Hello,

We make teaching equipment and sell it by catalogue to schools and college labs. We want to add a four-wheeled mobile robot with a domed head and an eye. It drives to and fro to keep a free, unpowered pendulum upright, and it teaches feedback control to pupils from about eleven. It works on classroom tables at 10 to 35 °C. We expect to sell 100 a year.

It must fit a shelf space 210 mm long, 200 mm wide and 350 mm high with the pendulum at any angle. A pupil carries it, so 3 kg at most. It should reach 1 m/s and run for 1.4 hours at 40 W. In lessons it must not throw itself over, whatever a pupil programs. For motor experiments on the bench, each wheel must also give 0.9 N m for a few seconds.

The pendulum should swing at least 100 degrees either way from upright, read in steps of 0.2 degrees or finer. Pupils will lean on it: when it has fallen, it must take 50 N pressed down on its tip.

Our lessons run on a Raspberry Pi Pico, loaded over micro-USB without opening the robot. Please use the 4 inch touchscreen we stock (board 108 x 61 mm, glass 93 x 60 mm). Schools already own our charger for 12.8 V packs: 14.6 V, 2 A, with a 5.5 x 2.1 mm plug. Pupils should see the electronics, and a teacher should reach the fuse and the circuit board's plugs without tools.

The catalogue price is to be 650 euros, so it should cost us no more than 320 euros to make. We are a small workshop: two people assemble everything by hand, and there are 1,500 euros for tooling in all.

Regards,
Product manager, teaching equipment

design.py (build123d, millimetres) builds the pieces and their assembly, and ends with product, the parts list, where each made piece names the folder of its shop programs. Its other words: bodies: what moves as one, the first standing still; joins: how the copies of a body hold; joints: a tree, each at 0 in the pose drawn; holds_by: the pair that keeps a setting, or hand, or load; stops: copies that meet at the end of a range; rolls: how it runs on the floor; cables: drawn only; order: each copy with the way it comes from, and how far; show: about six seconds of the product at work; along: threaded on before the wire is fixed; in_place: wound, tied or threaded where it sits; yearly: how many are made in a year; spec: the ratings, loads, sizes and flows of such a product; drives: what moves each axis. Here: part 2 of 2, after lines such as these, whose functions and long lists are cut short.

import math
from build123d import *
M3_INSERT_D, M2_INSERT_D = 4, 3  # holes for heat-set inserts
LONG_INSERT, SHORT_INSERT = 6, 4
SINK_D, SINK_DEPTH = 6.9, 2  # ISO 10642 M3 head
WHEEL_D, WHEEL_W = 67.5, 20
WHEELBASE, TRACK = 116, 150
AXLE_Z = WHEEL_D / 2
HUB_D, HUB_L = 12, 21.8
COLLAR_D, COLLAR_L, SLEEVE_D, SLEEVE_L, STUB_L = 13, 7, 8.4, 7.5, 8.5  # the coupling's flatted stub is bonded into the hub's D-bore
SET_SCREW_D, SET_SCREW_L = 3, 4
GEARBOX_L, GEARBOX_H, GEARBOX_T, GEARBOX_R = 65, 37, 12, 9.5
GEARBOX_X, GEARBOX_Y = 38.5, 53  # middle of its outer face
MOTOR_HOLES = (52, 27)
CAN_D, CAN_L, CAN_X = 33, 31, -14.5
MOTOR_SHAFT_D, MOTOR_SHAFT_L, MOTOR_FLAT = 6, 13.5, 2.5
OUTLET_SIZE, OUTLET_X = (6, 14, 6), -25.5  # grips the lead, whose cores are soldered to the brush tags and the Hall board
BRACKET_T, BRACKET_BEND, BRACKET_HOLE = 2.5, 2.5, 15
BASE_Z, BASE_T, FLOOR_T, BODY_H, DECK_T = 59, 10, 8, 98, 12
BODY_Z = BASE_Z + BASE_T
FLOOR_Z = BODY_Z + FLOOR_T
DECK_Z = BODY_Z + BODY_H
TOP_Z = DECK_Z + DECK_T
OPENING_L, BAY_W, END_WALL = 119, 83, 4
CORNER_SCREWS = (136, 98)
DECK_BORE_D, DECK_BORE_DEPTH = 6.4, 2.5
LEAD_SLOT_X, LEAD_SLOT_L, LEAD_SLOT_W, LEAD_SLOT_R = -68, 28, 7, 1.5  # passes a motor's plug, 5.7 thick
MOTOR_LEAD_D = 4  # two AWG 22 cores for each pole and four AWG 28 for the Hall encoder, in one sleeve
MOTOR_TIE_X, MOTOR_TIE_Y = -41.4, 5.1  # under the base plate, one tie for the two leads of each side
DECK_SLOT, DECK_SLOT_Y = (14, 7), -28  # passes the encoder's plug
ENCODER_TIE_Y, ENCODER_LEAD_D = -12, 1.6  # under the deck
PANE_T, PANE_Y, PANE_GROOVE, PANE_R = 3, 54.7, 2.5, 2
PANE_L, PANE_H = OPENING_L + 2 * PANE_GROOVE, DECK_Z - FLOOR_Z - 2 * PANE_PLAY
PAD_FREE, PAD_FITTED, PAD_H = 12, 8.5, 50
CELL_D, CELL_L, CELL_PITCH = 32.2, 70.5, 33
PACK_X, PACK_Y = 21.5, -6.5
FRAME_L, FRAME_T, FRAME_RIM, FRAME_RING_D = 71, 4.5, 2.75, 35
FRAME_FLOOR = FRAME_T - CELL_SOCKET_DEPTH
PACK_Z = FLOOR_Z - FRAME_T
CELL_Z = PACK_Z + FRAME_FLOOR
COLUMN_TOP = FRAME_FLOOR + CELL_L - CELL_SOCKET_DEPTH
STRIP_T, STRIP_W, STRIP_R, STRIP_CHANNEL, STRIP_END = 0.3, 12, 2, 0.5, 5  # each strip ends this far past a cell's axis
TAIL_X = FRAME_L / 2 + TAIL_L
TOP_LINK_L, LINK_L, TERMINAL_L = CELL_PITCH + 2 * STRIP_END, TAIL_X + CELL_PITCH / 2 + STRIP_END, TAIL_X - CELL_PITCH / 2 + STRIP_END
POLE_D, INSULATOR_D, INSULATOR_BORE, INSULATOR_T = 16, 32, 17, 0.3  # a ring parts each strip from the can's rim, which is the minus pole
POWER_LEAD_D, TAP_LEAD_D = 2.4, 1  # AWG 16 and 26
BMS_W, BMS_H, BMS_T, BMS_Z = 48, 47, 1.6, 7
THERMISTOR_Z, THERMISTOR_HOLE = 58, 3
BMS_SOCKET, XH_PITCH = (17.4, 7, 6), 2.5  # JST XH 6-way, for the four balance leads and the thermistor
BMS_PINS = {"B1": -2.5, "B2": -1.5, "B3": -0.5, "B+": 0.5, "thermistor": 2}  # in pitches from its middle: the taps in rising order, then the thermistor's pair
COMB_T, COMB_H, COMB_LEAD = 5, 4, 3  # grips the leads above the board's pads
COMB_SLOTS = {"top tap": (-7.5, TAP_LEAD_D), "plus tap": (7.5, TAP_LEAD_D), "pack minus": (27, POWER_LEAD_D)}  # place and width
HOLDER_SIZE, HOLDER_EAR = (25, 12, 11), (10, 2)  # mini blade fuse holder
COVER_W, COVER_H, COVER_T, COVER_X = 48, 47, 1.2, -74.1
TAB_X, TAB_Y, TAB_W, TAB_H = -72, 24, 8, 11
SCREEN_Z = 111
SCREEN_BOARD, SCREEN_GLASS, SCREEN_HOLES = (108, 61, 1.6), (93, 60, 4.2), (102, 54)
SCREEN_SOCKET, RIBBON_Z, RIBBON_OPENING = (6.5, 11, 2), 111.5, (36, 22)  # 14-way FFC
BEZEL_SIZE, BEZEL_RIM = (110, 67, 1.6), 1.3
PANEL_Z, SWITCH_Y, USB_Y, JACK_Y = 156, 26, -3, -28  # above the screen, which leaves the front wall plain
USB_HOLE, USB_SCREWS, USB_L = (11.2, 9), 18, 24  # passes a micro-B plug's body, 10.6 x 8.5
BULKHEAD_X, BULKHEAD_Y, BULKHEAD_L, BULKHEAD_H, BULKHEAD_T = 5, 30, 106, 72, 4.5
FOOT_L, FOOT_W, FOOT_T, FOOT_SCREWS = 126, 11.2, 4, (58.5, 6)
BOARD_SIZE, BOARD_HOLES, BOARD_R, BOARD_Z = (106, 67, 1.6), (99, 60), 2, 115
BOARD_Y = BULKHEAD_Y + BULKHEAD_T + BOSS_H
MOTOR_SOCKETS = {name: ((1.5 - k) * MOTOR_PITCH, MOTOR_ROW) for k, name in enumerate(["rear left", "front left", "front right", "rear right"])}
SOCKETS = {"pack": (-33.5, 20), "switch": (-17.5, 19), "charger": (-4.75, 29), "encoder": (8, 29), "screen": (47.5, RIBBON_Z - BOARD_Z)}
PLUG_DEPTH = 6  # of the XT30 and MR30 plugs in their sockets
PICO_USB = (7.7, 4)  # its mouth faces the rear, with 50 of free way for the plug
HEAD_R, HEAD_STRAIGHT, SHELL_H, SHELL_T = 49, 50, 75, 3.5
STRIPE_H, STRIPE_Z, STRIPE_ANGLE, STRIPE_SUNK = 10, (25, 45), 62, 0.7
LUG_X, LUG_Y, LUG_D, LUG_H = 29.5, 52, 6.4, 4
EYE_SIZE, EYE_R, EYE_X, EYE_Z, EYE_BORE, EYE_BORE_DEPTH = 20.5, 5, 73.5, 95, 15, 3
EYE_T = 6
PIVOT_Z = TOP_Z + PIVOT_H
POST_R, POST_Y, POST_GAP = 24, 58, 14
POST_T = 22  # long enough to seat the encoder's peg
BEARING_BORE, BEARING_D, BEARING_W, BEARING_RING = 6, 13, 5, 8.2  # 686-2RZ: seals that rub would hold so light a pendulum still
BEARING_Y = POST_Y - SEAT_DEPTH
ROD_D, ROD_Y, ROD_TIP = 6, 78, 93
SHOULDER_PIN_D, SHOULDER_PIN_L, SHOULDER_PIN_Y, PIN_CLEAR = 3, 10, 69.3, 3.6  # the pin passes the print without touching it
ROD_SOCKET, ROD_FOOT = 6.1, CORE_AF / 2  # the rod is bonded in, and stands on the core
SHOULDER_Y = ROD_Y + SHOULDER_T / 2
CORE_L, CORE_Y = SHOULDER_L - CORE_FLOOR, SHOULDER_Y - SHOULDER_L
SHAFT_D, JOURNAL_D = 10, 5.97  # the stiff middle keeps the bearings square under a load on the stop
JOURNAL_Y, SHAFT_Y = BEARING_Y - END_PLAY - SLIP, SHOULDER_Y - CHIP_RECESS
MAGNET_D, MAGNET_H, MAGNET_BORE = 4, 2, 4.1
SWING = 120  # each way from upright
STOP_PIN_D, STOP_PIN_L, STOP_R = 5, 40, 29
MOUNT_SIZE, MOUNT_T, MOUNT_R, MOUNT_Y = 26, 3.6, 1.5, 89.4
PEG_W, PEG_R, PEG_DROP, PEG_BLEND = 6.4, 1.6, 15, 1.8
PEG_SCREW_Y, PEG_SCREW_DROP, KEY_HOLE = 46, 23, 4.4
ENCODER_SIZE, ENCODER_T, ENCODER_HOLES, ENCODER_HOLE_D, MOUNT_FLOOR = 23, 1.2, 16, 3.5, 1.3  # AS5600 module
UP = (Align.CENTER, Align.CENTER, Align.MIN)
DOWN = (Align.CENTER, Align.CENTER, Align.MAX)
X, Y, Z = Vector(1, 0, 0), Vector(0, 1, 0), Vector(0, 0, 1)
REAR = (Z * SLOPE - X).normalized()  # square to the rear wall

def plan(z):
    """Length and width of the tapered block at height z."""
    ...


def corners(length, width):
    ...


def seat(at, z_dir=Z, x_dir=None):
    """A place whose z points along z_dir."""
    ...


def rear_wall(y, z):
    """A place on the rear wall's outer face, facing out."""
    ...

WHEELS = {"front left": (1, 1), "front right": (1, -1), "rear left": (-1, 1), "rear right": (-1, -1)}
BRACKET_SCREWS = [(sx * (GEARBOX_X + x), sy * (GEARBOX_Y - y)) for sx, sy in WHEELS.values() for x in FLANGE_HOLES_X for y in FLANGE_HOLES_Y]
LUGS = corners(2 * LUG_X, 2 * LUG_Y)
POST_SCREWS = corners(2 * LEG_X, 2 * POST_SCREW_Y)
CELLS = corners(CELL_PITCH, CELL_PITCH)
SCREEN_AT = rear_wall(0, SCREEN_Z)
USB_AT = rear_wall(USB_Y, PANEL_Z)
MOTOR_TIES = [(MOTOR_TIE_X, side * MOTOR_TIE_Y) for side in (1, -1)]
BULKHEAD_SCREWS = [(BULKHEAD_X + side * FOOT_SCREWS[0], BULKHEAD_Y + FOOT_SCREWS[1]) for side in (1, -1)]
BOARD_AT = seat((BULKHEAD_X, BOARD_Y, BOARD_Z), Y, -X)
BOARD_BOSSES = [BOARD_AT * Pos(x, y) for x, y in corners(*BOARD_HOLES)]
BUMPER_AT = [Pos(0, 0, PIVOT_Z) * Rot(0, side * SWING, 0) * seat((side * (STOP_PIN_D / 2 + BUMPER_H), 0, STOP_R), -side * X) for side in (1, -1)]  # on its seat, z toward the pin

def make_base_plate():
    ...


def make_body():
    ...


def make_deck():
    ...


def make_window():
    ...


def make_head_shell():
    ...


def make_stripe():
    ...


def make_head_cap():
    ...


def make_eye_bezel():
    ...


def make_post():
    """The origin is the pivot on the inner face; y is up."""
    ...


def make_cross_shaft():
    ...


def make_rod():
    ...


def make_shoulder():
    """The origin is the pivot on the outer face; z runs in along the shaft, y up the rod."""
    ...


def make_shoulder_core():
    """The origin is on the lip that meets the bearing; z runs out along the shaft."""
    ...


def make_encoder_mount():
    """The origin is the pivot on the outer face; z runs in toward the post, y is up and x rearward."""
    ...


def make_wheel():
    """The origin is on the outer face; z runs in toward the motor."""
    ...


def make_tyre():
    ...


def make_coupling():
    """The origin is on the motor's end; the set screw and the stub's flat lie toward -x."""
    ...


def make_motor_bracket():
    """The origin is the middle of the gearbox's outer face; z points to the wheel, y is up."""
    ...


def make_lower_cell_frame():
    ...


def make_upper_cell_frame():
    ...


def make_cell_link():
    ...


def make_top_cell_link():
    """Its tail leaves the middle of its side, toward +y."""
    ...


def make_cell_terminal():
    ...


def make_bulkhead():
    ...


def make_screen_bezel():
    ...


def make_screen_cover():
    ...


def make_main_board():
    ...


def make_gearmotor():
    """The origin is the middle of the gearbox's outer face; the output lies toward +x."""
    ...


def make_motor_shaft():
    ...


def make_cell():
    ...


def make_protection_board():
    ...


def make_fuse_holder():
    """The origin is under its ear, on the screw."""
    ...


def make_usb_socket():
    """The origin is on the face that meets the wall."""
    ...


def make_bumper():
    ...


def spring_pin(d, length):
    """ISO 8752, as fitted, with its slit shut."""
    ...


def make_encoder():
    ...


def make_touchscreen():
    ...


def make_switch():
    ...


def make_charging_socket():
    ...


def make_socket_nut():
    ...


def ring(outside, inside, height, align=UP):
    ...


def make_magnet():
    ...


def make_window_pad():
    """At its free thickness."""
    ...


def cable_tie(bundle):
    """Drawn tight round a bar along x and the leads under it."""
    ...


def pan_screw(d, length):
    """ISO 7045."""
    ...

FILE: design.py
def socket_screw(d, length, key, head=None, sunk=False):
    """ISO 4762; ISO 10642 if sunk; ISO 4026 without a head."""
    with BuildPart() as screw:
        Cylinder(d / 2, length, align=DOWN)
        chamfer(screw.faces().sort_by(Axis.Z)[0].edges(), 0.1 * d)
        if sunk:
            Cone(d / 2, head / 2, (head - d) / 2, align=DOWN)
        elif head:
            Cylinder(head / 2, d, align=UP)
        with BuildSketch(screw.faces().sort_by(Axis.Z)[-1]):
            RegularPolygon(key / 2, 6, major_radius=False)
        extrude(amount=-d / 2, mode=Mode.SUBTRACT)
    return screw.part


# Where the copies stand
PACK_AT = Pos(PACK_X, PACK_Y, CELL_Z)
MOTOR_AT = [seat((sx * GEARBOX_X, sy * GEARBOX_Y, AXLE_Z), sy * Y, sx * X) for sx, sy in WHEELS.values()]
AXLE_AT = [seat((sx * WHEELBASE / 2, sy * GEARBOX_Y, AXLE_Z), sy * Y) for sx, sy in WHEELS.values()]
WHEEL_AT = [seat((sx * WHEELBASE / 2, sy * (TRACK + WHEEL_W) / 2, AXLE_Z), -sy * Y) for sx, sy in WHEELS.values()]
COUPLING_AT = [at * Pos(0, 0, HUB_L + COLLAR_L) * Rot(180, 0, 0) for at in WHEEL_AT]
CELL_AT = [PACK_AT * (seat((x, y, 0)) if x * y > 0 else seat((x, y, CELL_L), -Z)) for x, y in CELLS]
PACK_TOP = CELL_Z + CELL_L + FRAME_FLOOR
MODULE_AT = SCREEN_AT * Pos(0, 0, SCREEN_BOARD[2])
SIDES = (-1, 1)
PIVOT_AT = [seat((0, 0, PIVOT_Z), side * Y, -side * X) for side in SIDES]  # z outward, y up
INWARD = Rot(0, 180, 0)
MOUNT_AT = PIVOT_AT[0] * Pos(0, 0, MOUNT_Y) * INWARD
PEG_Z = PIVOT_Z - PEG_DROP

if __name__ == "__main__":
    wheel, tyre, coupling, bracket, gearmotor, motor_shaft = make_wheel(), make_tyre(), make_coupling(), make_motor_bracket(), make_gearmotor(), make_motor_shaft()
    post, shoulder, core, rod, inlay = make_post(), make_shoulder(), make_shoulder_core(), make_rod(), make_stripe()
    cell, link, terminal, insulator = make_cell(), make_cell_link(), make_cell_terminal(), ring(INSULATOR_D, INSULATOR_BORE, INSULATOR_T, DOWN)
    outer_ring, inner_ring = ring(BEARING_D, BEARING_RING + 0.4, BEARING_W), ring(BEARING_RING, BEARING_BORE, BEARING_W)
    long_insert, m2_insert = ring(M3_INSERT_D, 3, LONG_INSERT, DOWN), ring(M2_INSERT_D, 2, SHORT_INSERT, DOWN)
    pan_2x6, pan_3x8, pan_3x10, pan_3x16 = pan_screw(2, 6), pan_screw(3, 8), pan_screw(3, 10), pan_screw(3, 16)
    cap_3x10, sunk_3x16, set_screw = socket_screw(3, 10, 2.5, 5.5), socket_screw(3, 16, 2, 6.7, True), socket_screw(SET_SCREW_D, SET_SCREW_L, 1.5)
    shoulder_pin, bumper, motor_tie = spring_pin(SHOULDER_PIN_D, SHOULDER_PIN_L), make_bumper(), cable_tie(MOTOR_LEAD_D)
    assembly = Compound(children=[
        Pos(0, 0, BODY_Z) * make_body(),  # Body-1
        Pos(0, 0, BASE_Z) * make_base_plate(),  # Base plate-1
        Pos(0, 0, DECK_Z) * make_deck(),  # Deck-1
        seat((0, PANE_Y + PANE_T / 2, FLOOR_Z + PANE_H / 2), -Y) * make_window(),  # Window-1
        Pos(PANE_L / 2 + PAD_FITTED, PANE_Y, FLOOR_Z + PANE_H / 2) * make_window_pad(),  # Window pad-1
        Pos(0, 0, TOP_Z) * make_head_shell(),  # Head shell-1
        Pos(0, 0, TOP_Z + SHELL_H) * make_head_cap(),  # Head cap-1
        seat((EYE_X - EYE_T, 0, TOP_Z + EYE_Z), X) * make_eye_bezel(),  # Eye bezel-1
        *[Pos(HEAD_STRAIGHT / 2, 0, TOP_Z + z) * inlay for z in STRIPE_Z],  # Stripe
        *[at * Pos(0, 0, POST_Y - POST_T) * post for at in PIVOT_AT],  # Post
        *[at * Pos(0, 0, BEARING_Y) * outer_ring for at in PIVOT_AT],  # Bearing outer ring
        *[at * Pos(0, 0, BEARING_Y) * inner_ring for at in PIVOT_AT],  # Bearing inner ring
        PIVOT_AT[0] * make_cross_shaft(),  # Cross shaft-1
        *[at * Pos(0, 0, SHOULDER_Y) * INWARD * shoulder for at in PIVOT_AT],  # Shoulder
        *[at * Pos(0, 0, CORE_Y) * core for at in PIVOT_AT],  # Shoulder core
        *[Pos(0, side * ROD_Y, PIVOT_Z + ROD_FOOT) * rod for side in SIDES],  # Rod
        *[Pos(0, side * SHOULDER_PIN_Y, PIVOT_Z - SHOULDER_PIN_L / 2) * shoulder_pin for side in SIDES],  # Shoulder pin
        Pos(0, 0, PIVOT_Z - SHAFT_D / 2) * spring_pin(STOP_PIN_D, STOP_PIN_L),  # Stop pin-1
        *[at * INWARD * bumper for at in BUMPER_AT],  # Bumper
        PIVOT_AT[0] * Pos(0, 0, SHAFT_Y - MAGNET_H) * make_magnet(),  # Magnet-1
        MOUNT_AT * make_encoder_mount(),  # Encoder mount-1
        MOUNT_AT * Pos(0, 0, MOUNT_FLOOR) * make_encoder(),  # Encoder-1
        *[seat(at.position, sy * Y, -sy * X) * bracket for at, (_, sy) in zip(MOTOR_AT, WHEELS.values())],  # Motor bracket
        *[at * gearmotor for at in MOTOR_AT],  # Gearmotor
        *[at * motor_shaft for at in AXLE_AT],  # Motor shaft
        *[at * coupling for at in COUPLING_AT],  # Coupling
        *[at * wheel for at in WHEEL_AT],  # Wheel
        *[at * tyre for at in WHEEL_AT],  # Tyre
        PACK_AT * Pos(0, 0, -FRAME_FLOOR) * make_lower_cell_frame(),  # Lower cell frame-1
        PACK_AT * seat((0, 0, CELL_L + FRAME_FLOOR), -Z) * make_upper_cell_frame(),  # Upper cell frame-1
        *[at * cell for at in CELL_AT],  # Cell
        *[at * Pos(0, 0, CELL_L) * insulator for at in CELL_AT],  # Insulating ring
        *[PACK_AT * Pos(TAIL_X - LINK_L / 2, y, -STRIP_T) * link for _, y in CELLS[:2]],  # Cell link
        PACK_AT * seat((-CELL_PITCH / 2, 0, CELL_L), Z, Y) * make_top_cell_link(),  # Top cell link-1
        *[PACK_AT * Pos(TAIL_X - TERMINAL_L / 2, y, CELL_L) * terminal for _, y in CELLS[:2]],  # Cell terminal
        seat((PACK_X + FRAME_L / 2, PACK_Y, PACK_Z + BMS_Z + BMS_H / 2), X) * make_protection_board(),  # Protection board-1
        Pos(PACK_X, PACK_Y, PACK_TOP) * make_fuse_holder(),  # Fuse holder-1
        seat((COVER_X, 0, FLOOR_Z + COVER_H / 2), X) * make_screen_cover(),  # Screen cover-1
        Pos(BULKHEAD_X, BULKHEAD_Y, FLOOR_Z) * make_bulkhead(),  # Bulkhead-1
        BOARD_AT * make_main_board(),  # Main board-1
        MODULE_AT * make_touchscreen(),  # Touchscreen-1
        MODULE_AT * make_screen_bezel(),  # Screen bezel-1
        USB_AT * Pos(0, 0, -END_WALL) * make_usb_socket(),  # USB socket-1
        rear_wall(SWITCH_Y, PANEL_Z) * make_switch(),  # Switch-1
        rear_wall(JACK_Y, PANEL_Z) * make_charging_socket(),  # Charging socket-1
        rear_wall(JACK_Y, PANEL_Z) * Pos(0, 0, -END_WALL) * INWARD * make_socket_nut(),  # Socket nut-1
        *[seat((x, y, BODY_Z), -Z) * long_insert for x, y in corners(*CORNER_SCREWS)],  # Base insert
        *[seat((x, y, BASE_Z + SINK_DEPTH), -Z) * sunk_3x16 for x, y in corners(*CORNER_SCREWS)],  # Base screw
        *[Pos(x, y, DECK_Z) * long_insert for x, y in corners(*CORNER_SCREWS)],  # Deck insert
        *[Pos(x, y, TOP_Z - DECK_BORE_DEPTH) * pan_3x16 for x, y in corners(*CORNER_SCREWS)],  # Deck screw
        *[Pos(x, y, TOP_Z) * long_insert for x, y in LUGS],  # Head insert
        *[Pos(x, y, TOP_Z + LUG_H) * pan_3x10 for x, y in LUGS],  # Head screw
        *[seat((x, y, TOP_Z), -Z) * long_insert for x, y in POST_SCREWS],  # Post insert
        *[seat((x, y, DECK_Z + SINK_DEPTH), -Z) * sunk_3x16 for x, y in POST_SCREWS],  # Post screw
        *[seat((x, y, BASE_Z), -Z) * long_insert for x, y in BRACKET_SCREWS],  # Bracket insert
        *[seat((x, y, BASE_Z - BRACKET_T), -Z) * cap_3x10 for x, y in BRACKET_SCREWS],  # Bracket screw
        *[at * Pos(x, y, BRACKET_T) * pan_3x8 for at in MOTOR_AT for x, y in corners(*MOTOR_HOLES)],  # Motor screw
        *[at * seat((-MOTOR_FLAT - SET_SCREW_L, 0, COLLAR_L / 2), -X) * set_screw for at in COUPLING_AT],  # Coupling screw
        seat((0, -PEG_SCREW_Y, PEG_Z - PEG_W / 2), -Z) * m2_insert,  # Peg insert-1
        seat((0, -PEG_SCREW_Y, PIVOT_Z - PEG_SCREW_DROP), -Z) * socket_screw(2, 10, 1.5, 3.8),  # Peg screw-1
        *[seat((PACK_X, PACK_Y, z), way) * long_insert for z, way in ((PACK_Z, -Z), (PACK_Z + COLUMN_TOP, Z))],  # Pack insert
        seat((PACK_X, PACK_Y, BASE_Z + SINK_DEPTH), -Z) * sunk_3x16,  # Pack screw-1
        Pos(PACK_X, PACK_Y, PACK_TOP + HOLDER_EAR[1]) * pan_screw(3, 12),  # Frame screw-1
        *[Pos(x, y, FLOOR_Z) * long_insert for x, y in BULKHEAD_SCREWS],  # Bulkhead insert
        *[Pos(x, y, FLOOR_Z + FOOT_T) * pan_3x10 for x, y in BULKHEAD_SCREWS],  # Bulkhead screw
        *[at * m2_insert for at in BOARD_BOSSES],  # Board insert
        *[at * Pos(0, 0, BOARD_SIZE[2]) * pan_2x6 for at in BOARD_BOSSES],  # Board screw
        *[SCREEN_AT * Pos(x, y) * long_insert for x, y in corners(*SCREEN_HOLES)],  # Screen insert
        *[MODULE_AT * Pos(x, y, BEZEL_SIZE[2]) * pan_3x8 for x, y in corners(*SCREEN_HOLES)],  # Screen screw
        *[USB_AT * Pos(side * USB_SCREWS / 2, 0) * pan_3x10 for side in SIDES],  # USB screw
        *[Pos(x, y, BASE_Z) * motor_tie for x, y in MOTOR_TIES],  # Motor lead tie
        seat((0, ENCODER_TIE_Y, DECK_Z), Z, Y) * cable_tie(ENCODER_LEAD_D),  # Encoder lead tie-1
    ])


def copies(name, last, first=1):
    return [f"{name}-{k}" for k in range(first, last + 1)]


def put(names, way=None, travel=20):
    names = [names] if isinstance(names, str) else names
    return {"put": names} if way is None else {"put": names, "from": list(way), "travel": travel}


def made(folder, material="PLA", finish="#b4b7c4 plastic", **more):
    return {"folder": folder, "material": material, "finish": finish, **more}


def thread(d, pitch, start, end):
    return {"male": False, "d": d, "pitch": pitch, "from": list(start), "to": list(end)}


def cable(d, colour, *points):
    """A lead on the chassis through (place, heading) pairs."""
    return {"d": d, "finish": f"{colour} plastic", "through": [["chassis", [round(v, 2) for v in at], [round(v, 3) for v in Vector(way).normalized()]] for at, way in points]}


def bent(d, colour, *way):
    """A lead that runs straight between these corners, each rounded to three diameters."""
    way, radius = [Vector(at) for at in way], 3 * d
    runs = [(b - a).normalized() for a, b in zip(way, way[1:])]
    points = [(way[0], runs[0])]
    for corner, a, b in zip(way[1:], runs, runs[1:]):
        half = math.radians(a.get_angle(b)) / 2
        leg, crown = radius * math.tan(half), radius / math.cos(half) - radius
        points += [(corner - a * leg, a), *[(corner + (b - a).normalized() * crown, a + b)] * (half > 0.5), (corner + b * leg, b)]
    return cable(d, colour, *points, (way[-1], runs[-1]))


# Leads
def on_board(x, y, height):
    return (BOARD_AT * Pos(x, y, BOARD_SIZE[2] + height)).position


def edge_plug(socket, dx, high):
    """The last of a wire's way, from this height down to its pin in one of the power sockets, whose mouths are at the board's top edge."""
    pin = on_board(SOCKETS[socket][0] + dx, BOARD_SIZE[1] / 2 - PLUG_DEPTH, 2.6)
    return (pin.X, pin.Y, high), pin


def in_pack(*way):
    """Places from the middle of the lower frame's underside."""
    return [Vector(PACK_X, PACK_Y, PACK_Z) + at for at in way]


def motor_lead(k, motor):
    """Up to the underside, through its tie, up through the slot and round the bulkhead to the motor's own socket."""
    (sx, sy), d, end = WHEELS[motor], MOTOR_LEAD_D, on_board(*MOTOR_SOCKETS[motor], 3)
    x, y = sx * (GEARBOX_X + OUTLET_X + OUTLET_SIZE[0] / 2), sy * (GEARBOX_Y - GEARBOX_T - CAN_L - OUTLET_SIZE[2] / 2)
    lane, tied, level, outside = sy * (MOTOR_TIE_Y - sx * d / 2), BASE_Z - d / 2, end.Z + 1 + k * (d + 0.2), PANE_Y - PANE_T / 2 - d / 2 - 0.5
    rise = [(x + 19, y, AXLE_Z - 2.5), (x + 19, lane, tied)] if sx > 0 else [(x - 11.8, y, AXLE_Z), (x - 13, lane, tied)]
    drop = [(end.X - 24, outside, level)] * (k > 0)
    return bent(d, "grey", (x, y, AXLE_Z), *rise, (MOTOR_TIE_X - 4.6, lane, tied), (LEAD_SLOT_X, lane, 42.5), (LEAD_SLOT_X, lane, level), (LEAD_SLOT_X, 24.5, level),
                (-49, outside, level), *drop, (end.X - 3.2, outside, end.Z), end)


def power_leads():
    """Plus terminal to fuse to the pack's plug; minus terminal to the protection board, and from there to the plug."""
    d, comb, pads = POWER_LEAD_D, COMB_SLOTS["pack minus"][0], BMS_Z + BMS_H - 4
    joint, lap, inner, outer = TAIL_X - 3, FRAME_FLOOR + CELL_L + STRIP_T + d / 2, (CELL_PITCH - STRIP_W) / 2, (CELL_PITCH + STRIP_W) / 2
    fuse, board = PACK_TOP - PACK_Z + HOLDER_SIZE[2] / 2, FRAME_L / 2 + BMS_T + d / 2
    over, pin = edge_plug("pack", -2.5, DECK_Z - 4.3)
    return [
        bent(d, "red", *in_pack((joint, outer - 1, lap), (joint, 3, lap), (joint - 5.5, 0, fuse), (HOLDER_EAR[0] / 2 + HOLDER_SIZE[0], 0, fuse))),
        bent(d, "red", *[(pin.X, PACK_Y + y, PACK_Z + fuse) for y in (HOLDER_SIZE[1] / 2, 18)], (pin.X, 27, over[2]), over, pin),
        bent(d, "black", *in_pack((joint, -inner - 1, lap), (joint, -outer - 7.5, lap), (joint - 0.5, -outer - 7.5, pads), (board, -19, pads))),
        bent(d, "black", *in_pack((board, comb - 8.5, pads), (FRAME_L / 2 + COMB_LEAD, comb, pads), (FRAME_L / 2 + COMB_LEAD, comb, DECK_Z - 1.5 - PACK_Z)), *edge_plug("pack", 2.5, DECK_Z - 1.5))]


def balance_leads():
    """From the tails of the three links, and from the plus terminal ahead of the fuse, to the protection board's socket."""
    d, pole, mouth = TAP_LEAD_D, CELL_PITCH / 2, BMS_Z + BMS_H
    low, high, deck = FRAME_FLOOR + d / 2, FRAME_FLOOR + CELL_L + STRIP_T + d / 2, PACK_TOP - PACK_Z + d / 2 + 0.1
    comb, face, socket = FRAME_L / 2 + COMB_LEAD, FRAME_L / 2 + BMS_T + 1.6, FRAME_L / 2 + BMS_T + BMS_SOCKET[2] / 2
    top, plus = COMB_SLOTS["top tap"][0], COMB_SLOTS["plus tap"][0]
    plug = lambda pin, z: [(socket, BMS_PINS[pin] * XH_PITCH, at) for at in (z, mouth - 4.5)]
    rise = lambda s, x: [(TAIL_X - 0.3, s * pole, low), (face, s * pole, low), (face, s * pole, 38), (socket, s * 12.5, 46), (x, s * 12.5, mouth + 6)]
    ways = [[*rise(1, socket + 7), *plug("B3", mouth + 6)], [*rise(-1, socket), *plug("B1", mouth + 6)],
            [(0.3 - TAIL_X, 0, high), (6 - TAIL_X, 0, high), (-FRAME_L / 2 - 0.8, 0, deck), (-20, 0, deck), (-6, top, deck), (comb, top, deck), (comb, top, mouth + 8), *plug("B2", mouth + 2)],
            [(comb, pole + 2, high), (comb, plus, high), (comb, plus, mouth + 9), *plug("B+", mouth + 4)]]
    return [bent(d, "white", *in_pack(*way)) for way in ways]


def switch_lead(side):
    start, high = (rear_wall(SWITCH_Y, PANEL_Z) * Pos(-side * 3.5, 0, -17)).position, DECK_Z - 4
    return bent(POWER_LEAD_D, "red", start, start + X * 7, (-40, start.Y + 2, high), (3, 32 + 4 * side, high), *edge_plug("switch", side * 3.5, high))


def face_plug(socket, high):
    """The last of a lead's way, from over the board's top edge into a socket on its face."""
    end = on_board(*SOCKETS[socket], 3)
    return ((end.X, BOARD_Y, high), Y), ((end.X, end.Y + 9, (high + end.Z) / 2), -Z), (end, -Y)


PICO_PLUG, CHARGER_PLUG = on_board(*PICO_USB, 4.9), on_board(*SOCKETS["charger"], 3)
JACK_PINS = (rear_wall(JACK_Y, PANEL_Z) * Pos(0, 0, -13)).position
RIBBON_X = (COVER_X - COVER_T - plan(RIBBON_Z)[0] / 2 + END_WALL) / 2
CABLES = [
    *[motor_lead(k, motor) for k, motor in enumerate(MOTOR_SOCKETS)],
    *power_leads(),
    *balance_leads(),
    bent(TAP_LEAD_D, "black", *in_pack((20, 0, THERMISTOR_Z), (FRAME_L / 2, 0, THERMISTOR_Z),
                                       *[(FRAME_L / 2 + 4.6, BMS_PINS["thermistor"] * XH_PITCH, z) for z in (THERMISTOR_Z, BMS_Z + BMS_H - 4.5)])),  # the thermistor, between the front cells
    switch_lead(1), switch_lead(-1),
    bent(2.4, "black", JACK_PINS, (-40, JACK_Y, JACK_PINS.Z), (CHARGER_PLUG.X, 22, 157), (CHARGER_PLUG.X, CHARGER_PLUG.Y + 9.5, 159), CHARGER_PLUG + Y * 9.5, CHARGER_PLUG),
    cable(3.5, "black", ((USB_AT * Pos(0, 0, -END_WALL - USB_L)).position, X), ((-39, USB_Y + 15, 154), (-0.25, 1, 0)), ((-49, 29, 152), (-0.6, 1, -0.3)), ((-54, PICO_PLUG.Y - 2.5, 135), (0, 0.15, -1)), (PICO_PLUG - X * 30, X), (PICO_PLUG, X)),
    cable(0.3, "grey", ((SCREEN_AT * Pos(-SCREEN_SOCKET[0] / 2, RIBBON_Z - SCREEN_Z, -1)).position, Y), ((RIBBON_X, RIBBON_OPENING[0] / 2 - 1, RIBBON_Z), Y), ((RIBBON_X, COVER_W / 2 + 2, RIBBON_Z), Y),
          ((-64, BOARD_Y + 2.6, RIBBON_Z), X), (on_board(*SOCKETS["screen"], 1) - X * 3.5, X)),
    # The encoder's lead lies in the peg's groove and turns in under the post's arch
    cable(ENCODER_LEAD_D, "grey", ((-4.5, MOUNT_FLOOR + ENCODER_T + 0.8 - MOUNT_Y, PEG_Z + 5.5), -Z), ((-3.6, 8.5 - MOUNT_Y, PEG_Z), Y), ((-3.3, -POST_Y - 10, PEG_Z), Y),
          ((-5, -POST_Y - 3, PEG_Z - 6), (0, 0.4, -1)), ((-4.5, 4 - POST_Y, PEG_Z - 11), Y), ((-3, POST_T - POST_Y, PEG_Z - 11), Y), ((0, DECK_SLOT_Y, PEG_Z - 19), -Z),
          ((0, DECK_SLOT_Y, DECK_Z + 4.2), -Z), ((0, DECK_SLOT_Y + 5, DECK_Z - ENCODER_LEAD_D / 2), Y), ((0, ENCODER_TIE_Y + 4, DECK_Z - ENCODER_LEAD_D / 2), Y), *face_plug("encoder", DECK_Z - 1)),
]

GEARMOTOR = "DC gear motor, L-form 520, 12 V 300 rpm 40:1, 4 A stalled, with Hall encoder and flying lead"
INSERTS = {"Base insert": ["Body-1"] * 4, "Deck insert": ["Body-1"] * 4, "Screen insert": ["Body-1"] * 4, "Bulkhead insert": ["Body-1"] * 2,
           "Head insert": ["Deck-1"] * 4, "Post insert": ["Post-2", "Post-1"] * 2, "Bracket insert": ["Base plate-1"] * 16, "Pack insert": ["Lower cell frame-1"] * 2,
           "Peg insert": ["Encoder mount-1"], "Board insert": ["Bulkhead-1"] * 4}
CORNERS = [(k, name, sx, sy) for k, (name, (sx, sy)) in enumerate(WHEELS.items(), 1)]

product = {
    "name": "Four-wheeled inverted-pendulum robot",
    "yearly": 100,
    "pieces": {
        "Body": made("body"), "Base plate": made("base_plate"), "Deck": made("deck"),
        "Window": made("window", "acrylic", "clear"),
        "Head shell": made("head_shell"), "Head cap": made("head_cap"), "Eye bezel": made("eye_bezel"),
        "Stripe": made("stripe", finish="#9b1414 plastic"),
        "Post": made("post"), "Shoulder": made("shoulder"),
        "Shoulder core": made("shoulder_core", "brass C360", "brass"),  # steel would bend the magnet's field
        "Encoder mount": made("encoder_mount", "PETG"),  # a knock from the side springs it onto the shoulder, and it springs back
        "Cross shaft": made("cross_shaft", "aluminium 7075-T6", "aluminium"),
        "Rod": made("rod", "aluminium 6061-T6", "aluminium"),
        "Motor bracket": made("motor_bracket", "aluminium 5052-H32", "aluminium"),
        "Coupling": made("coupling", "brass C360", "nickel", threads=[thread(SET_SCREW_D, 0.5, (-COLLAR_D / 2, 0, COLLAR_L / 2), (-MOTOR_FLAT, 0, COLLAR_L / 2))]),
        "Wheel": made("wheel"), "Tyre": made("tyre", "rubber NR", "#a4a7b3 rubber"),
        "Lower cell frame": made("lower_cell_frame"), "Upper cell frame": made("upper_cell_frame"),
        **{name: made(folder, "nickel silver", "nickel silver")
           for name, folder in (("Cell link", "cell_link"), ("Top cell link", "top_cell_link"), ("Cell terminal", "cell_terminal"))},
        "Bulkhead": made("bulkhead", "PETG"),  # bears the board's heat
        "Screen bezel": made("screen_bezel"), "Screen cover": made("screen_cover"),
        "Main board": made("main_board", "FR4", "green"),
        "Gearmotor": {"bought": GEARMOTOR, "material": "steel", "finish": "zinc steel", "grams": 145, "threads": [thread(3, 0.5, (x, y, 0), (x, y, -7)) for x, y in corners(*MOTOR_HOLES)]},
        "Motor shaft": {"bought": GEARMOTOR, "material": "steel", "finish": "steel", "grams": 5},
        "Bearing outer ring": {"bought": "BEARING 686"}, "Bearing inner ring": {"bought": "BEARING 686"},
        "Magnet": {"bought": "MAGNET 4x2"},  # magnetised across its diameter
        "Encoder": {"bought": "AS5600 12-bit magnetic angle encoder module 3.3 V", "material": "FR4", "finish": "white plastic", "grams": 2},
        "Cell": {"bought": "rechargeable 32700 LiFePO4 cell 3.2 V 6 Ah", "material": "steel", "finish": "#b4b7c4 plastic", "grams": 142},
        "Insulating ring": {"bought": "self-adhesive fish-paper insulating ring 32 x 17 x 0.3", "material": "card", "finish": "green paint", "grams": 0.2},
        "Protection board": {"bought": "4S LiFePO4 protection board (BMS) 12.8 V 30 A with balancing and thermistor", "material": "FR4", "finish": "green plastic", "grams": 12},
        "Fuse holder": {"bought": "in-line mini blade fuse holder with mounting ear, cap and 15 A fuse", "material": "PA6", "finish": "black plastic", "grams": 6},
        "USB socket": {"bought": "panel-mount micro-USB extension lead, 0.15 m", "material": "PVC", "finish": "black plastic", "grams": 8,
                       "threads": [thread(3, 0.5, (side * USB_SCREWS / 2, 0, 0), (side * USB_SCREWS / 2, 0, -8)) for side in SIDES]},
        "Touchscreen": {"bought": "4 inch SPI capacitive touchscreen module 480 x 320, 3.3 V 0.5 W", "material": "glass", "finish": "black plastic", "grams": 65},
        "Switch": {"bought": "SWITCH rocker"},  # 16 A at 12 V DC

        "Charging socket": {"bought": "JACK 5.5x2.1"}, "Socket nut": {"bought": "ISO4035 M8x1"},
        "Window pad": {"bought": "self-adhesive EPDM sponge strip 12 x 3 x 50, 20 kPa at 25%", "material": "foam", "finish": "grey rubber", "grams": 0.2},
        "Bumper": {"bought": "FOOT 10x3"},
        "Shoulder pin": {"bought": "spring pin ISO 8752 3 x 10", "material": "spring steel", "finish": "blackened steel", "grams": 0.4},
        "Stop pin": {"bought": "spring pin ISO 8752 5 x 40", "material": "spring steel", "finish": "blackened steel", "grams": 3.9},
        **{name: {"bought": "cable tie 2.5 x 100", "material": "PA6", "finish": "black plastic", "grams": 0.2} for name in ("Motor lead tie", "Encoder lead tie")},
        **{name: {"bought": "INSERT M3x6"} for name in INSERTS},
        "Peg insert": {"bought": "INSERT M2x4"}, "Board insert": {"bought": "INSERT M2x4"},
        **{name: {"bought": "ISO10642 M3x16"} for name in ("Base screw", "Post screw", "Pack screw")},
        **{name: {"bought": "ISO7045 M3x10"} for name in ("Head screw", "USB screw", "Bulkhead screw")},
        **{name: {"bought": "ISO7045 M3x8"} for name in ("Motor screw", "Screen screw")},
        "Coupling screw": {"bought": "ISO4026 M3x4"}, "Peg screw": {"bought": "ISO4762 M2x10"},
        "Deck screw": {"bought": "ISO7045 M3x16"}, "Bracket screw": {"bought": "ISO4762 M3x10"},
        "Frame screw": {"bought": "ISO7045 M3x12"}, "Board screw": {"bought": "ISO7045 M2x6"},
    },
    "bodies": {
        "chassis": ["Body-1"],
        "pendulum": ["Cross shaft-1", "Magnet-1", "Stop pin-1", *[f"{name}-{k}" for name in ("Bearing inner ring", "Shoulder", "Shoulder core", "Rod", "Shoulder pin") for k in (1, 2)]],
        **{f"{name} wheel": [f"{piece}-{k}" for piece in ("Motor shaft", "Coupling", "Coupling screw", "Wheel", "Tyre")] for k, name, _, _ in CORNERS},
    },
    # The motor and coupling screws go in with thread locker, which is not listed as a join
    "joins": [
        *[[f"{name}-{k}", host, "press"] for name, hosts in INSERTS.items() for k, host in enumerate(hosts, 1)],
        *[[f"{name}-{k}", f"Wheel-{k}", "glue"] for name in ("Tyre", "Coupling") for k in range(1, 5)],  # epoxy fills the D-bore, so that the drive has no play
        *[[f"{name}-{k}", f"Shoulder-{k}", "glue"] for name in ("Shoulder core", "Rod") for k in (1, 2)],  # epoxy, cured in a jig that holds rod and pin hole in one plane
        *[[f"Shoulder pin-{k}", host, "press"] for k in (1, 2) for host in ("Cross shaft-1", f"Shoulder core-{k}")], ["Stop pin-1", "Cross shaft-1", "press"],
        *[[f"Bumper-{k}", "Deck-1", "glue"] for k in (1, 2)],
        *[[f"Bearing outer ring-{k}", f"Post-{k}", "glue"] for k in (1, 2)],  # the inner rings slide on the shaft
        *[[f"Stripe-{k}", "Head shell-1", "glue"] for k in (1, 2)],
        ["Head cap-1", "Head shell-1", "glue"], ["Eye bezel-1", "Head cap-1", "glue"], ["Magnet-1", "Cross shaft-1", "glue"],
        ["Encoder-1", "Encoder mount-1", "glue"],
        ["Protection board-1", "Lower cell frame-1", "glue"],  # it has no screw holes: it stands on the ledge, bedded in silicone
        ["Screen cover-1", "Body-1", "glue"],  # a dab of silicone in each tab
        *[[f"Insulating ring-{k}", f"Cell-{k}", "glue"] for k in range(1, 5)],
        ["Window pad-1", "Body-1", "glue"],
        ["Window-1", "Body-1", "rests"],  # it stands on the floor, and the pad keeps it in the rear groove
        ["Switch-1", "Body-1", "snap"],  # by its own catches, which are not drawn
        *[[name, "Base plate-1", "tie"] for name in copies("Motor lead tie", 2)], ["Encoder lead tie-1", "Deck-1", "tie"],
        *[[name, f"Cell-{c}", "weld"] for name, pair in (("Cell link-1", (1, 3)), ("Cell link-2", (2, 4)), ("Top cell link-1", (3, 4))) for c in pair],  # spot welds, both electrodes from one side
        *[[f"Cell terminal-{k}", f"Cell-{k}", "weld"] for k in (1, 2)],
    ],
    "joints": [
        {"name": "pendulum", "type": "hinge", "on": "chassis", "moves": "pendulum", "at": [0, 0, PIVOT_Z], "axis": [0, 1, 0], "range": [-SWING, SWING], "holds_by": "load"},
        *[{"name": f"{name} wheel", "type": "hinge", "on": "chassis", "moves": f"{name} wheel", "at": [sx * WHEELBASE / 2, sy * TRACK / 2, AXLE_Z], "axis": [0, 1, 0]} for _, name, sx, sy in CORNERS],
    ],
    "stops": [{"joint": "pendulum", "at": side * SWING, "between": ["Stop pin-1", f"Bumper-{k}"]} for k, side in ((1, 1), (2, -1))],
    # Each motor gives 0.25 N m an ampere and has a 6 A bridge of its own, which passes these figures (1.6 and 3.6 A) with SW1 closed.
    # For driving, SW1 is open and the current is held to 0.86 A, 0.21 N m a wheel: from 0.24 one axle alone would tip the cart over.
    # A comparator lets each bridge coast above that current, so the limit holds in driving, braking and reversing, whatever the program commands
    "drives": [{"joint": f"{name} wheel", "by": [f"Gearmotor-{k}", f"Motor shaft-{k}"], "rated": 0.4, "peak": 0.9, "speed": 1800, "brake": False} for k, name, _, _ in CORNERS],
    "rolls": {"along": [1, 0, 0], "wheels": [[f"{name} wheel", f"Tyre-{k}"] for k, name, _, _ in CORNERS]},
    # Pack rail: four cells, 12.8 V, 6 Ah; plus terminal -> 15 A fuse, minus terminal -> protection board (30 A), both on the pack -> J1 (XT30) -> J2 (MR30) -> rocker switch, the stop, which cuts drives and logic
    # The protection board senses the top of the pack by a fourth balance lead, ahead of the fuse. All joints on the strips' tails are covered with silicone
    # Motor rail: 12.8 V, 3.4 A as set, 14.4 A at the peak -> bridges U2 to U5 (DRV8874) with comparators U6 to U9 -> resettable fuses F1 to F4, which hold 1.6 A and cut off a stalled motor
    # -> J3 to J6 (two contacts and two AWG 22 cores a pole, 6 A) -> one motor each. The same eight-core lead brings that motor's Hall encoder to two inputs of the Pico
    # Suppressor D3 takes the braking energy (4.5 J from top speed) when switch, fuse or protection board has parted the rail from the pack, and holds the rail under 22 V
    # Logic rail: converter U1, 3.3 V, 1 A -> Q1 and D1 -> Pico; U1 -> J7 -> angle encoder (5 cores); U1 -> J8 -> touchscreen (14-way ribbon); U1 -> J3 to J6 -> Hall encoders
    # Charging: socket, 14.6 V, 2 A -> J9 -> diode D2, which keeps the socket dead -> ahead of the switch; four balance leads and the thermistor's plug into the protection board
    # Programs and logs: USB socket in the rear wall -> its lead -> Pico. No plug fits a socket of another job. No brakes, no fan
    # A lead with several cores is drawn as one, and its plug is not drawn
    "cables": CABLES,
    "order": [
        put("Body-1"),
        put(copies("Base insert", 4), -Z), put(copies("Deck insert", 4) + copies("Bulkhead insert", 2), Z), put(copies("Screen insert", 4), REAR),
        {"group": "base", "steps": [put("Base plate-1"), put(copies("Bracket insert", 16), -Z)]},
        put("@base", -Z), put(copies("Base screw", 4), -Z),
        put("Touchscreen-1", REAR), put("Screen bezel-1", REAR), put(copies("Screen screw", 4), REAR),
        {"put": ["Screen cover-1"], "path": [[0, 0, TAB_H + 1], [20, 0, 0], [0, 0, BODY_H]]},
        put(["Switch-1", "Charging socket-1"], REAR, 25), put(["Socket nut-1", "USB socket-1"], -REAR), put(copies("USB screw", 2), REAR),
        # The strips come with their leads soldered on; the cells are welded as they stand in the lower frame, and the pack is wired and tested before it goes in
        *[{"group": f"cell {k}", "steps": [put(f"Cell-{k}"), put(f"Insulating ring-{k}", Z if x * y > 0 else -Z)]} for k, (x, y) in enumerate(CELLS, 1)],
        {"group": "pack", "steps": [
            put("Lower cell frame-1"), put("Pack insert-1", -Z), put("Pack insert-2", Z), put(copies("Cell link", 2), X, 75), *[put(f"@cell {k}", Z, 80) for k in range(1, 5)],
            put(["Top cell link-1", *copies("Cell terminal", 2)], Z), put("Upper cell frame-1", Z), put("Fuse holder-1", Z), put("Frame screw-1", Z), put("Protection board-1", X)]},
        put("@pack", Z, 100), put("Pack screw-1", -Z),
        {"group": "electronics", "steps": [put("Bulkhead-1"), put(copies("Board insert", 4), Y), put("Main board-1", Y), put(copies("Board screw", 4), Y)]},
        put("@electronics", Z, 100), put(copies("Bulkhead screw", 2), Z, 100),
        *[step for k, name, _, sy in CORNERS for step in (
            {"group": f"{name} wheel", "steps": [put(f"Wheel-{k}"), put(f"Tyre-{k}", sy * Y, 25), put(f"Coupling-{k}", -sy * Y)]},
            {"group": f"{name} drive", "steps": [
                put([f"Gearmotor-{k}", f"Motor shaft-{k}"]), put(f"Motor bracket-{k}", sy * Y, 60), put(copies("Motor screw", 4 * k, 4 * k - 3), sy * Y),
                put(f"@{name} wheel", sy * Y), put(f"Coupling screw-{k}", -X)]},
            put(f"@{name} drive", -Z, 70), put(copies("Bracket screw", 4 * k, 4 * k - 3), -Z, 50))],
        *[{"put": [name], "in_place": "tied"} for name in copies("Motor lead tie", 2)],
        *[{"group": f"post {k}", "steps": [put(f"Post-{k}"), put([f"Post insert-{3 - k}", f"Post insert-{5 - k}"], -Z), put([f"Bearing outer ring-{k}", f"Bearing inner ring-{k}"], side * Y)]} for k, side in enumerate(SIDES, 1)],
        *[{"group": f"arm {k}", "steps": [put(f"Shoulder-{k}"), put(f"Shoulder core-{k}", -side * Y, 30), put(f"Rod-{k}", Z)]} for k, side in enumerate(SIDES, 1)],
        {"group": "pivot", "steps": [
            put("Cross shaft-1"), put("Stop pin-1", Z), put("Magnet-1", -Y), put("@post 1", -Y, 55), put("@post 2", Y, 55),
            put("@arm 1", -Y, 35), put("@arm 2", Y, 35), put(copies("Shoulder pin", 2), -Z)]},
        {"group": "sensor", "steps": [put("Encoder mount-1"), put("Peg insert-1", -Z), put("Encoder-1", Y, 60)]},
        {"group": "top", "steps": [
            put("Deck-1"), put(copies("Head insert", 4) + copies("Bumper", 2), Z), put("@pivot", Z, 50), put(copies("Post screw", 4), -Z),
            put("@sensor", -Y, 55), put("Peg screw-1", -Z, 45), {"put": ["Encoder lead tie-1"], "in_place": "tied"}]},
        put("Window pad-1", Z, 80), put("Window-1", Z, 100), put("@top", Z), put(copies("Deck screw", 4), Z),
        {"group": "shell", "steps": [put("Head shell-1"), put(copies("Stripe", 2), X, 40)]},
        put("@shell", Z, 80), put(copies("Head screw", 4), Z, 80),
        {"group": "cap", "steps": [put("Head cap-1"), put("Eye bezel-1", X)]},
        put("@cap", Z),
    ],
    "show": [
        {"move": {"pendulum": 20}, "seconds": 0.6}, {"move": {"roll": 220, "pendulum": -14}, "seconds": 1.1},
        {"move": {"roll": -120, "pendulum": 8}, "seconds": 1.3}, {"move": {"roll": 0, "pendulum": 0}, "seconds": 0.9},
        {"move": {"pendulum": SWING}, "seconds": 0.8}, {"move": {"pendulum": -25}, "seconds": 0.9}, {"move": {"pendulum": 0}, "seconds": 0.4},
    ],
    "spec": {"size": [184, 174, 317], "grams": 2600, "volts": 12.8, "watts": 40, "run_hours": 1.4,
             "loads": [*[{"joint": f"{name} wheel", "newton_metres": 0.9} for name in WHEELS],
                       {"joint": "pendulum", "newton_metres": 4.03}]},  # a child's 50 N, down on the fallen rod's tip
}
